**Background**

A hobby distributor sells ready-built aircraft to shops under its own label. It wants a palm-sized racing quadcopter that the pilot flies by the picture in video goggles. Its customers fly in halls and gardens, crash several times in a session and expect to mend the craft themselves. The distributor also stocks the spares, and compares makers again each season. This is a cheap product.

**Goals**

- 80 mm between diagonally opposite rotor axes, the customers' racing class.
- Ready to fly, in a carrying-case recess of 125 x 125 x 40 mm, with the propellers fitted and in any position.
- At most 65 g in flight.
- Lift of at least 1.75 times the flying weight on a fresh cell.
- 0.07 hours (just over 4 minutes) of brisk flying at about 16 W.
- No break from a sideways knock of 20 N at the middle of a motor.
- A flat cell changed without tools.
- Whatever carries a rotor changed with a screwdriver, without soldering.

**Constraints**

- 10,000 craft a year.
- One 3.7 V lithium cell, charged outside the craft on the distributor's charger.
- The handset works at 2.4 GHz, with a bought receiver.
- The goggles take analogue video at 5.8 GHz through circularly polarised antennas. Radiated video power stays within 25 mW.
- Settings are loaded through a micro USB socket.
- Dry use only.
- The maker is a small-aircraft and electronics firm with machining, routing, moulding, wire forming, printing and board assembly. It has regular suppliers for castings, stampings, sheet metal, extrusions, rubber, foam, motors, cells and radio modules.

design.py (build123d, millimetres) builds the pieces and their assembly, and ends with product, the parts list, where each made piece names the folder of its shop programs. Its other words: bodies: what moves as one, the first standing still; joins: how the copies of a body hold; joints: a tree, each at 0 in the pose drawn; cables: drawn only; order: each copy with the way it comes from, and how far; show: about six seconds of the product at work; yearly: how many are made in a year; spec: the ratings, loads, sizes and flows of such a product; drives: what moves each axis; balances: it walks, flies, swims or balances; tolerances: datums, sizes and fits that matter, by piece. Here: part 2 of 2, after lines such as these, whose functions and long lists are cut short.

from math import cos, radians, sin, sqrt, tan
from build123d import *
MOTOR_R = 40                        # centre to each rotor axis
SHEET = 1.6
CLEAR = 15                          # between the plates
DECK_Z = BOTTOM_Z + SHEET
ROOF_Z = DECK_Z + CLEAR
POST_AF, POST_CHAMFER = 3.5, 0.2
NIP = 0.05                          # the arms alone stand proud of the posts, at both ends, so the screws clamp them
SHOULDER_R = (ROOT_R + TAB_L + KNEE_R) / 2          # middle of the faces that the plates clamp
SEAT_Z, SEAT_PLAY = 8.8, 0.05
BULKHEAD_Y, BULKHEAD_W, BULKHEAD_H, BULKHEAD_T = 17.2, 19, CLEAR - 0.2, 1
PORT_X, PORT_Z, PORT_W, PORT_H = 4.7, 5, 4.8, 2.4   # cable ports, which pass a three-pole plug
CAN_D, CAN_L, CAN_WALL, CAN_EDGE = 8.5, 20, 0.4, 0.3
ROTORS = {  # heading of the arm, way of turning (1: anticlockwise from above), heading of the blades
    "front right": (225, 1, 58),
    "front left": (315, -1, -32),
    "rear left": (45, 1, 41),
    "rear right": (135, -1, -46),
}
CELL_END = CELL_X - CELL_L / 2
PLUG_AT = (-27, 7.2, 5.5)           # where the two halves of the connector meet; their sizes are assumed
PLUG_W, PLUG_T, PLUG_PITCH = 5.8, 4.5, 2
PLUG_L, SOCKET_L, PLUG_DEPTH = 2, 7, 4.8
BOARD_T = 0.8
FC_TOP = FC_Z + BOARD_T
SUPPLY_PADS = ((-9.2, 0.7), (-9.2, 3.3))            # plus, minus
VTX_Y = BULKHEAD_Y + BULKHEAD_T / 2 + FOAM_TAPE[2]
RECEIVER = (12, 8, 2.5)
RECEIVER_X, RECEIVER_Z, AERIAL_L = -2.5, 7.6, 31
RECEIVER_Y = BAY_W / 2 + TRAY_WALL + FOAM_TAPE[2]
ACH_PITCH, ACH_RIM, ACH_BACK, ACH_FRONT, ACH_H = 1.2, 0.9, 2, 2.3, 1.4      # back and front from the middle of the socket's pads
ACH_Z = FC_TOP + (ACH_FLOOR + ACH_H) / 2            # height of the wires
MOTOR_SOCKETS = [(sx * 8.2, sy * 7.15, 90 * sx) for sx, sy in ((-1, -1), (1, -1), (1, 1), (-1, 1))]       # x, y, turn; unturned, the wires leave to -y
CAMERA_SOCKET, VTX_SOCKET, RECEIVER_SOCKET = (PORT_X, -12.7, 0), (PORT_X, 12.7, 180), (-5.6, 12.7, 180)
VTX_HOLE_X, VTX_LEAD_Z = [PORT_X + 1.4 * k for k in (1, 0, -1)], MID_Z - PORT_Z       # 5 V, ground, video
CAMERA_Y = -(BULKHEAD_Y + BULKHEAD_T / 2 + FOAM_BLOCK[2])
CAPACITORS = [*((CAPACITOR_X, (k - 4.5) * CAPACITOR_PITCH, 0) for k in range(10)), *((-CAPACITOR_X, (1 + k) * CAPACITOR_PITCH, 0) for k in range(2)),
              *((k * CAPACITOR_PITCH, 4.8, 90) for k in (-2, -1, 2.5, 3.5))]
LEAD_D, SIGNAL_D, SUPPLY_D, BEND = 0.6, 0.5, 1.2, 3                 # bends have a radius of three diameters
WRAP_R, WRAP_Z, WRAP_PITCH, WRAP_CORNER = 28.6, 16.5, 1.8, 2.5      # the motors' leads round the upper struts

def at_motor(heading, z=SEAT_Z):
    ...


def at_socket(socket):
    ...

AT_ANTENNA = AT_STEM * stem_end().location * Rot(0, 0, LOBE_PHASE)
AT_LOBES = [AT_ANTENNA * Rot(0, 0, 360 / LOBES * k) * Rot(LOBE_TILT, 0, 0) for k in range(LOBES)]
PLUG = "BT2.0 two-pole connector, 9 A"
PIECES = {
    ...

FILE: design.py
    "Battery band": {"bought": "rubber band, 10 across, 1.5 thick", "material": "rubber EPDM", "finish": "black rubber", "grams": 0.1},
    "Battery plug": {"bought": PLUG, "material": "PA6", "finish": "white plastic", "grams": 0.15},
    "Battery socket": {"bought": PLUG, "material": "PA6", "finish": "white plastic", "grams": 0.15},
}


def point(place, *at):
    return [round(v, 2) for v in (place * Pos(*at)).position]


def way(place, *toward):
    return [round(v, 3) for v in (place * Pos(*toward)).position - place.position]


def lead(d, colour, corners):
    """A wire on the frame: straight from corner to corner, and bent round each."""
    corners, radius = [Vector(corner) for corner in corners], BEND * d
    ways = [(b - a).normalized() for a, b in zip(corners, corners[1:])]
    stations = [(corners[0], ways[0])]
    for corner, before, after in zip(corners[1:], ways, ways[1:]):
        half = radians(before.get_angle(after)) / 2
        crest = corner + (after - before).normalized() * radius * (1 / cos(half) - 1)
        stations += [(corner - before * radius * tan(half), before), (crest, (before + after).normalized()), (corner + after * radius * tan(half), after)]
    stations.append((corners[-1], ways[-1]))
    stations = [stations[0], *(b for a, b in zip(stations, stations[1:]) if (b[0] - a[0]).length > 0.1)]
    return {"d": d, "finish": f"{colour} plastic", "through": [["frame", [round(v, 2) for v in at], [round(v, 3) for v in toward]] for at, toward in stations]}


def pole(socket, poles, k, out=0):
    """Where the wire of pole k, counted from 0, leaves its plug, or a point so far beyond."""
    return point(at_socket(socket), (k - (poles - 1) / 2) * ACH_PITCH, -ACH_FRONT - out, ACH_Z - FC_TOP)


def motor_lead(heading, hand, socket, minus):
    """From the end cap through the notch, up the fork, round the upper strut and beside the root to its plug."""
    place, drop, plus = Rot(0, 0, heading), BEND * LEAD_D, 1 - minus
    out, side, start = MOTOR_R + 0.7 * plus, SHEET / 2 + 0.5, WRAP_R - plus * WRAP_PITCH / 2
    path = [(out, side - 2 * drop, SEAT_Z), (out, side - 2 * drop, SEAT_Z - drop), (out, side + 0.7 * plus, SEAT_Z - drop),
            (35.6, side + 0.4 * plus, 7.6 - 0.8 * plus), (start + 1.6, side, 11.8 - 0.4 * plus)]
    for k in range(13 if hand > 0 else 10):
        turn = radians(60 * (k - 1))
        path.append((start - WRAP_PITCH * k / 6, -WRAP_CORNER * cos(turn), WRAP_Z + WRAP_CORNER * sin(turn)))
    path.append((path[-1][0] - 1, -hand * WRAP_CORNER, WRAP_Z + hand * (0.8 * minus - 0.1)))
    colour = {1: ("white", "black"), -1: ("red", "blue")}[hand][minus]
    return lead(LEAD_D, colour, [*(point(place, *p) for p in path), pole(socket, 2, minus, 2), pole(socket, 2, minus)])


def camera_lead(k, colour):
    """From the back of the camera, along the top of its foam block and through the bulkhead's port."""
    x, _, z = end = pole(CAMERA_SOCKET, 3, k)
    y = CAMERA_Y + BEND * SIGNAL_D + (2 - k) * 0.6
    return lead(SIGNAL_D, colour, [(x - 2 * PORT_X, CAMERA_Y, z), (x - 2 * PORT_X, y, z), (x, y, z), end])


def rear_lead(start, socket, poles, k, colour):
    """Up the inside of the rear bulkhead and over the controller's edge."""
    x, y, z = pole(socket, poles, k, BEND * SIGNAL_D - 0.2)
    return lead(SIGNAL_D, colour, [start, (start[0], y, start[2]), (x, y, z), pole(socket, poles, k, -0.2)])


def transmitter_lead(k, colour):
    return rear_lead((VTX_HOLE_X[k], VTX_Y, VTX_LEAD_Z), VTX_SOCKET, 3, k, colour)


def receiver_lead(k, colour):
    x, _, _ = pole(RECEIVER_SOCKET, 4, k)
    return rear_lead((x, RECEIVER_Y + BOARD_T, RECEIVER_Z - RECEIVER[1] / 2 + 0.7), RECEIVER_SOCKET, 4, k, colour)


def aerial():
    """A quarter wave at 2.4 GHz; it trails between the rear bulkhead and the post."""
    x, y, z = -(BULKHEAD_W / 2 + LEAD_D), RECEIVER_Y + BOARD_T / 2, RECEIVER_Z - 1
    clear = VTX_Y - 0.5
    return lead(SIGNAL_D, "black", [(RECEIVER_X - RECEIVER[0] / 2, y, z), (x, y, z), (x, clear - 0.9, z), (x - 1.2, clear + 0.7, z), (x - 1.2, y + AERIAL_L - 1.4, z)])


def supply_leads(k, colour):
    """The cell's lead to its plug, and the socket's, which doubles back over the tray and runs through the comb to the flight controller."""
    (x, y), (px, py, pz), radius = SUPPLY_PADS[k], PLUG_AT, BEND * SUPPLY_D
    z, far, top = pz + PLUG_PITCH * (0.5 - k), py + SOCKET_L + radius + 0.5, FC_TOP + SUPPLY_D / 2
    tab, back = py - PLUG_L - radius, -19 + 1.3 * k
    return [lead(SUPPLY_D, colour, [(CELL_END, tab, z + 1), (px, tab, z), (px, py - PLUG_L, z)]),
            lead(SUPPLY_D, colour, [(px, py + SOCKET_L, z), (px, far, z), (back - 1.6, far - 0.6, z + 4.5), (back, 11.2, top - 1.2), (back, y, top), (x, y, top)])]


# Cell, 3.7 V, 9.5 A at most -> its protection board -> plug (the only hard disconnect) -> AWG 24 leads -> flight controller J1, 7.9 A at full throttle, 3 A in a hover.
#   Fuse of 8 A -> each motor, 1.8 A: minus switched by a 6.3 A transistor with its flyback diode and a 20 milliohm shunt, two AWG 30 leads and a plug (J3 to J6). Also the buzzer, 0.1 A.
#   Fuse of 2 A -> step-up converter, which holds 5 V at 0.4 A down to a cell of 2.8 V (or USB, through a diode).
#     5 V -> choke -> transmitter, 0.18 A (J8), and camera, 70 mA (J9), each on three leads and a plug; the video passes from J9 to J8 on the controller.
#     5 V -> 3 V, 0.13 A: processor, gyroscope and receiver (J7, 60 mA, four leads and a plug).
# The handset's arming switch and the loss of its signal stop the motors, by the firmware; pull-downs hold them off at start-up.
# The firmware also stops a motor that draws over 3 A times its throttle for 0.3 s, and keeps it off until the pilot has disarmed.
# The controller reads the cell's voltage, sends it to the handset, and sounds its buzzer from 3.3 V down. The cell is charged outside the craft; USB can't reach it.
# Nothing is fast to the top plate: with its four screws out it lifts off, and all seven plugs lie open.
VIDEO_COLOURS = ("red", "black", "white")
CABLES = [
    *(motor_lead(heading, hand, socket, minus) for (heading, hand, _), socket in zip(ROTORS.values(), MOTOR_SOCKETS) for minus in (0, 1)),
    *(camera_lead(k, colour) for k, colour in enumerate(VIDEO_COLOURS)),
    *(transmitter_lead(k, colour) for k, colour in enumerate(VIDEO_COLOURS)),
    *(receiver_lead(k, colour) for k, colour in enumerate(("red", "black", "white", "yellow"))),
    aerial(),
    *(cable for k, colour in enumerate(("red", "black")) for cable in supply_leads(k, colour)),
]

PROPELLERS = ["Red propeller CCW-1", "Red propeller CW-1", "Black propeller CCW-1", "Black propeller CW-1"]
FOUR = range(1, 5)


def turning(n):
    return [f"Motor shaft-{n}", f"Motor rotor winding-{n}", f"Motor commutator-{n}"]


def motor(n):
    return [f"Motor can-{n}", f"Motor bearing tube-{n}", f"Motor magnet-{n}", f"Motor end cap-{n}",
            *(f"Motor {part}-{2 * n - k}" for part in ("bush", "brush") for k in (1, 0)), *turning(n)]


DOWN, RISE, FRONT, BACK = (0, 0, -1), (0, 0, 1), (0, -1, 0), (0, 1, 0)


def put(copies, origin=RISE, travel=25):
    return {"put": copies if isinstance(copies, list) else [copies], "from": list(origin), "travel": travel}


ON_CONTROLLER = [*(f"Motor socket-{n}" for n in FOUR), "Video socket-1", "Video socket-2", "Receiver socket-1", "Buzzer-1", "USB socket-1",
                 *(f"Motor shunt-{n}" for n in FOUR)]
CAMERA_CAPACITORS = [f"Camera capacitor-{n + 1}" for n in range(len(CAPACITORS))]
CAMERA_PARTS = ["Camera board-1", "Lens holder-1", "Lens barrel-1", "Lens glass-1", *CAMERA_CAPACITORS]
# Every lead is soldered on the bench, to its own unit, and plugged in after that unit stands in the frame, but the receiver's before
ORDER = [
    {"put": ["Bottom plate-1"]},
    put([f"Post-{n}" for n in FOUR]),       # a nest holds each with a flat along its arm's slot until its screw is tight
    put([f"Screw with thread lock-{n}" for n in FOUR], DOWN, 10),
    {"group": "controller", "steps": [{"put": ["Flight controller board-1"]}, put(ON_CONTROLLER, travel=5)]},
    {"group": "deck", "steps": [
        {"put": ["Battery tray-1"]}, put(["Foam pad-1", "Foam pad-2"], travel=10), put("@controller", travel=10),
        put("Foam tape-3", BACK, 10), put("Receiver-1", BACK, 10), put("Receiver plug-1", travel=5)]},
    put("@deck"),
    put(["Tray screw-1", "Tray screw-2"], DOWN, 10),
    {"group": "camera", "steps": [{"put": ["Bulkhead-1"]}, put("Foam block-1", FRONT, 10), put(CAMERA_PARTS, FRONT, 10)]},
    put("@camera"),
    {"group": "antenna", "steps": [
        {"put": ["Antenna stem-1"]}, put("Antenna hub-1", way(AT_ANTENNA, 0, 0, 1), 8),
        # Each lobe goes into its hole lying flatter, and is then swung up against the bead
        *({**put(f"Antenna lobe-{n}", way(place, 1, 0, 0), 3), "turn": {"at": point(place, 0, 0, 0), "axis": way(place, 1, 0, 0), "angle": -20}}
          for n, place in zip(FOUR, AT_LOBES)),
        put("Video transmitter board-1", FRONT, 10)]},
    {"group": "transmitter", "steps": [
        {"put": ["Bulkhead-2"]}, put(["Foam tape-1", "Foam tape-2"], BACK, 10), put("@antenna", BACK, 10), {"put": ["Cable tie-1"], "in_place": "tied"}]},
    put("@transmitter"),
    *(step for n in FOUR for step in (
        {"group": f"arm {n}", "steps": [{"put": [f"Arm-{n}"]}, put(motor(n), travel=30), put(f"Shrink sleeve-{n}", travel=20)]},    # it goes on loose and is then shrunk
        put(f"@arm {n}"))),
    put([*(f"Motor plug-{n}" for n in FOUR), "Video plug-1", "Video plug-2"], travel=5),
    put("Top plate-1"),
    put([f"Screw with thread lock-{n + 4}" for n in FOUR], travel=10),
    put(PROPELLERS, travel=10),
    put("Battery-1", (-1, 0, 0), 35),
    {"put": ["Battery band-1"], "in_place": "threaded"},       # stretched thin, it slips into the horn's keyholes from outside, and stays there
    # The socket is soldered to the controller on the bench, and hangs aside until now; the plug comes with the cell
    put("Battery socket-1", (-1, 0, 0), 15),
    put("Battery plug-1", FRONT, 6),
]

JOINS = [
    *([propeller, f"Motor shaft-{n}", "press"] for n, propeller in zip(FOUR, PROPELLERS)),
    *([f"Shrink sleeve-{n}", gripped, "press"] for n in FOUR for gripped in (f"Motor can-{n}", f"Arm-{n}")),    # shrunk on by hot air
    *([f"Bulkhead-{n}", "Bottom plate-1", "glue"] for n in (1, 2)),
    # The foam is self-adhesive on both faces
    *([f"Foam pad-{n}", other, "glue"] for n in (1, 2) for other in ("Battery tray-1", "Flight controller board-1")),
    ["Foam block-1", "Bulkhead-1", "glue"], ["Foam block-1", "Camera board-1", "glue"],     # but these faces are cut, and take contact glue
    # The camera module comes with these joins made, and its focus locked
    ["Lens holder-1", "Camera board-1", "glue"], ["Lens barrel-1", "Lens holder-1", "glue"], *([part, "Camera board-1", "solder"] for part in CAMERA_CAPACITORS),
    *([f"Foam tape-{n}", other, "glue"] for n in (1, 2) for other in ("Bulkhead-2", "Video transmitter board-1")),
    ["Foam tape-3", "Battery tray-1", "glue"], ["Foam tape-3", "Receiver-1", "glue"],
    *([part, "Flight controller board-1", "solder"] for part in ON_CONTROLLER),
    ["Antenna stem-1", "Video transmitter board-1", "solder"], ["Antenna hub-1", "Antenna stem-1", "solder"],
    *([f"Antenna lobe-{n}", other, "solder"] for n in FOUR for other in ("Antenna hub-1", "Antenna stem-1")),
    ["Cable tie-1", "Antenna stem-1", "tie"], ["Cable tie-1", "Bulkhead-2", "tie"],
    *(["Battery band-1", other, "tie"] for other in ("Bottom plate-1", "Battery tray-1")),     # stretched by two fifths and hooked, not knotted
]


def spin(*turns):
    return {f"{rotor} rotor": 360 * n for rotor, n in zip(ROTORS, turns)}


product = {
    "name": "Micro FPV racing quadcopter",
    "yearly": 10000,
    "pieces": PIECES,
    "bodies": {"frame": ["Bottom plate-1"], **{f"{rotor} propeller": [*turning(n), PROPELLERS[n - 1]] for n, rotor in zip(FOUR, ROTORS)}},
    "joins": JOINS,
    "joints": [{"name": f"{rotor} rotor", "type": "hinge", "on": "frame", "moves": f"{rotor} propeller", "at": point(at_motor(heading), 0, 0, CAN_L), "axis": [0, 0, hand]}
               for rotor, (heading, hand, _) in ROTORS.items()],
    # 0.86 mN m an ampere: 1.3 A lasting, 1.8 A at full throttle, less 0.15 A of friction; the propeller takes that at 29,000 rpm, and lifts 29 g
    "drives": [{"joint": f"{rotor} rotor", "by": [f"Motor can-{n}", f"Motor rotor winding-{n}"], "rated": 0.001, "peak": 0.0014, "speed": 29000 * 6, "brake": False}
               for n, rotor in zip(FOUR, ROTORS)],
    "balances": True,
    "tolerances": {"Post": {"datums": [[POST_AF / 2 - 0.3, 0, 0]], "features": [{"at": [POST_AF / 2 - 0.3, 0, CLEAR], "place": 0.02}]},
                   "Arm": {"datums": [[SHOULDER_R, DECK_Z - NIP, SHEET / 2]], "features": [{"at": [SHOULDER_R, ROOF_Z + NIP, SHEET / 2], "place": 0.07}]}},
    "cables": CABLES,
    "order": ORDER,
    "show": [{"move": spin(1, 1, 1, 1), "seconds": 1.2},                        # arm
             {"move": spin(7, 7, 7, 7), "seconds": 1.8, "steady": True},        # climb
             {"move": spin(11, 11, 13, 13), "seconds": 1.5, "steady": True},    # pitch forward
             {"move": spin(17, 15, 19, 17), "seconds": 1.5, "steady": True}],   # yaw
    # Power and time are those of brisk flying; a hover takes 11 W for 6 minutes.
    "spec": {"grams": 49, "volts": 3.7, "watts": 16, "run_hours": 0.07},
}
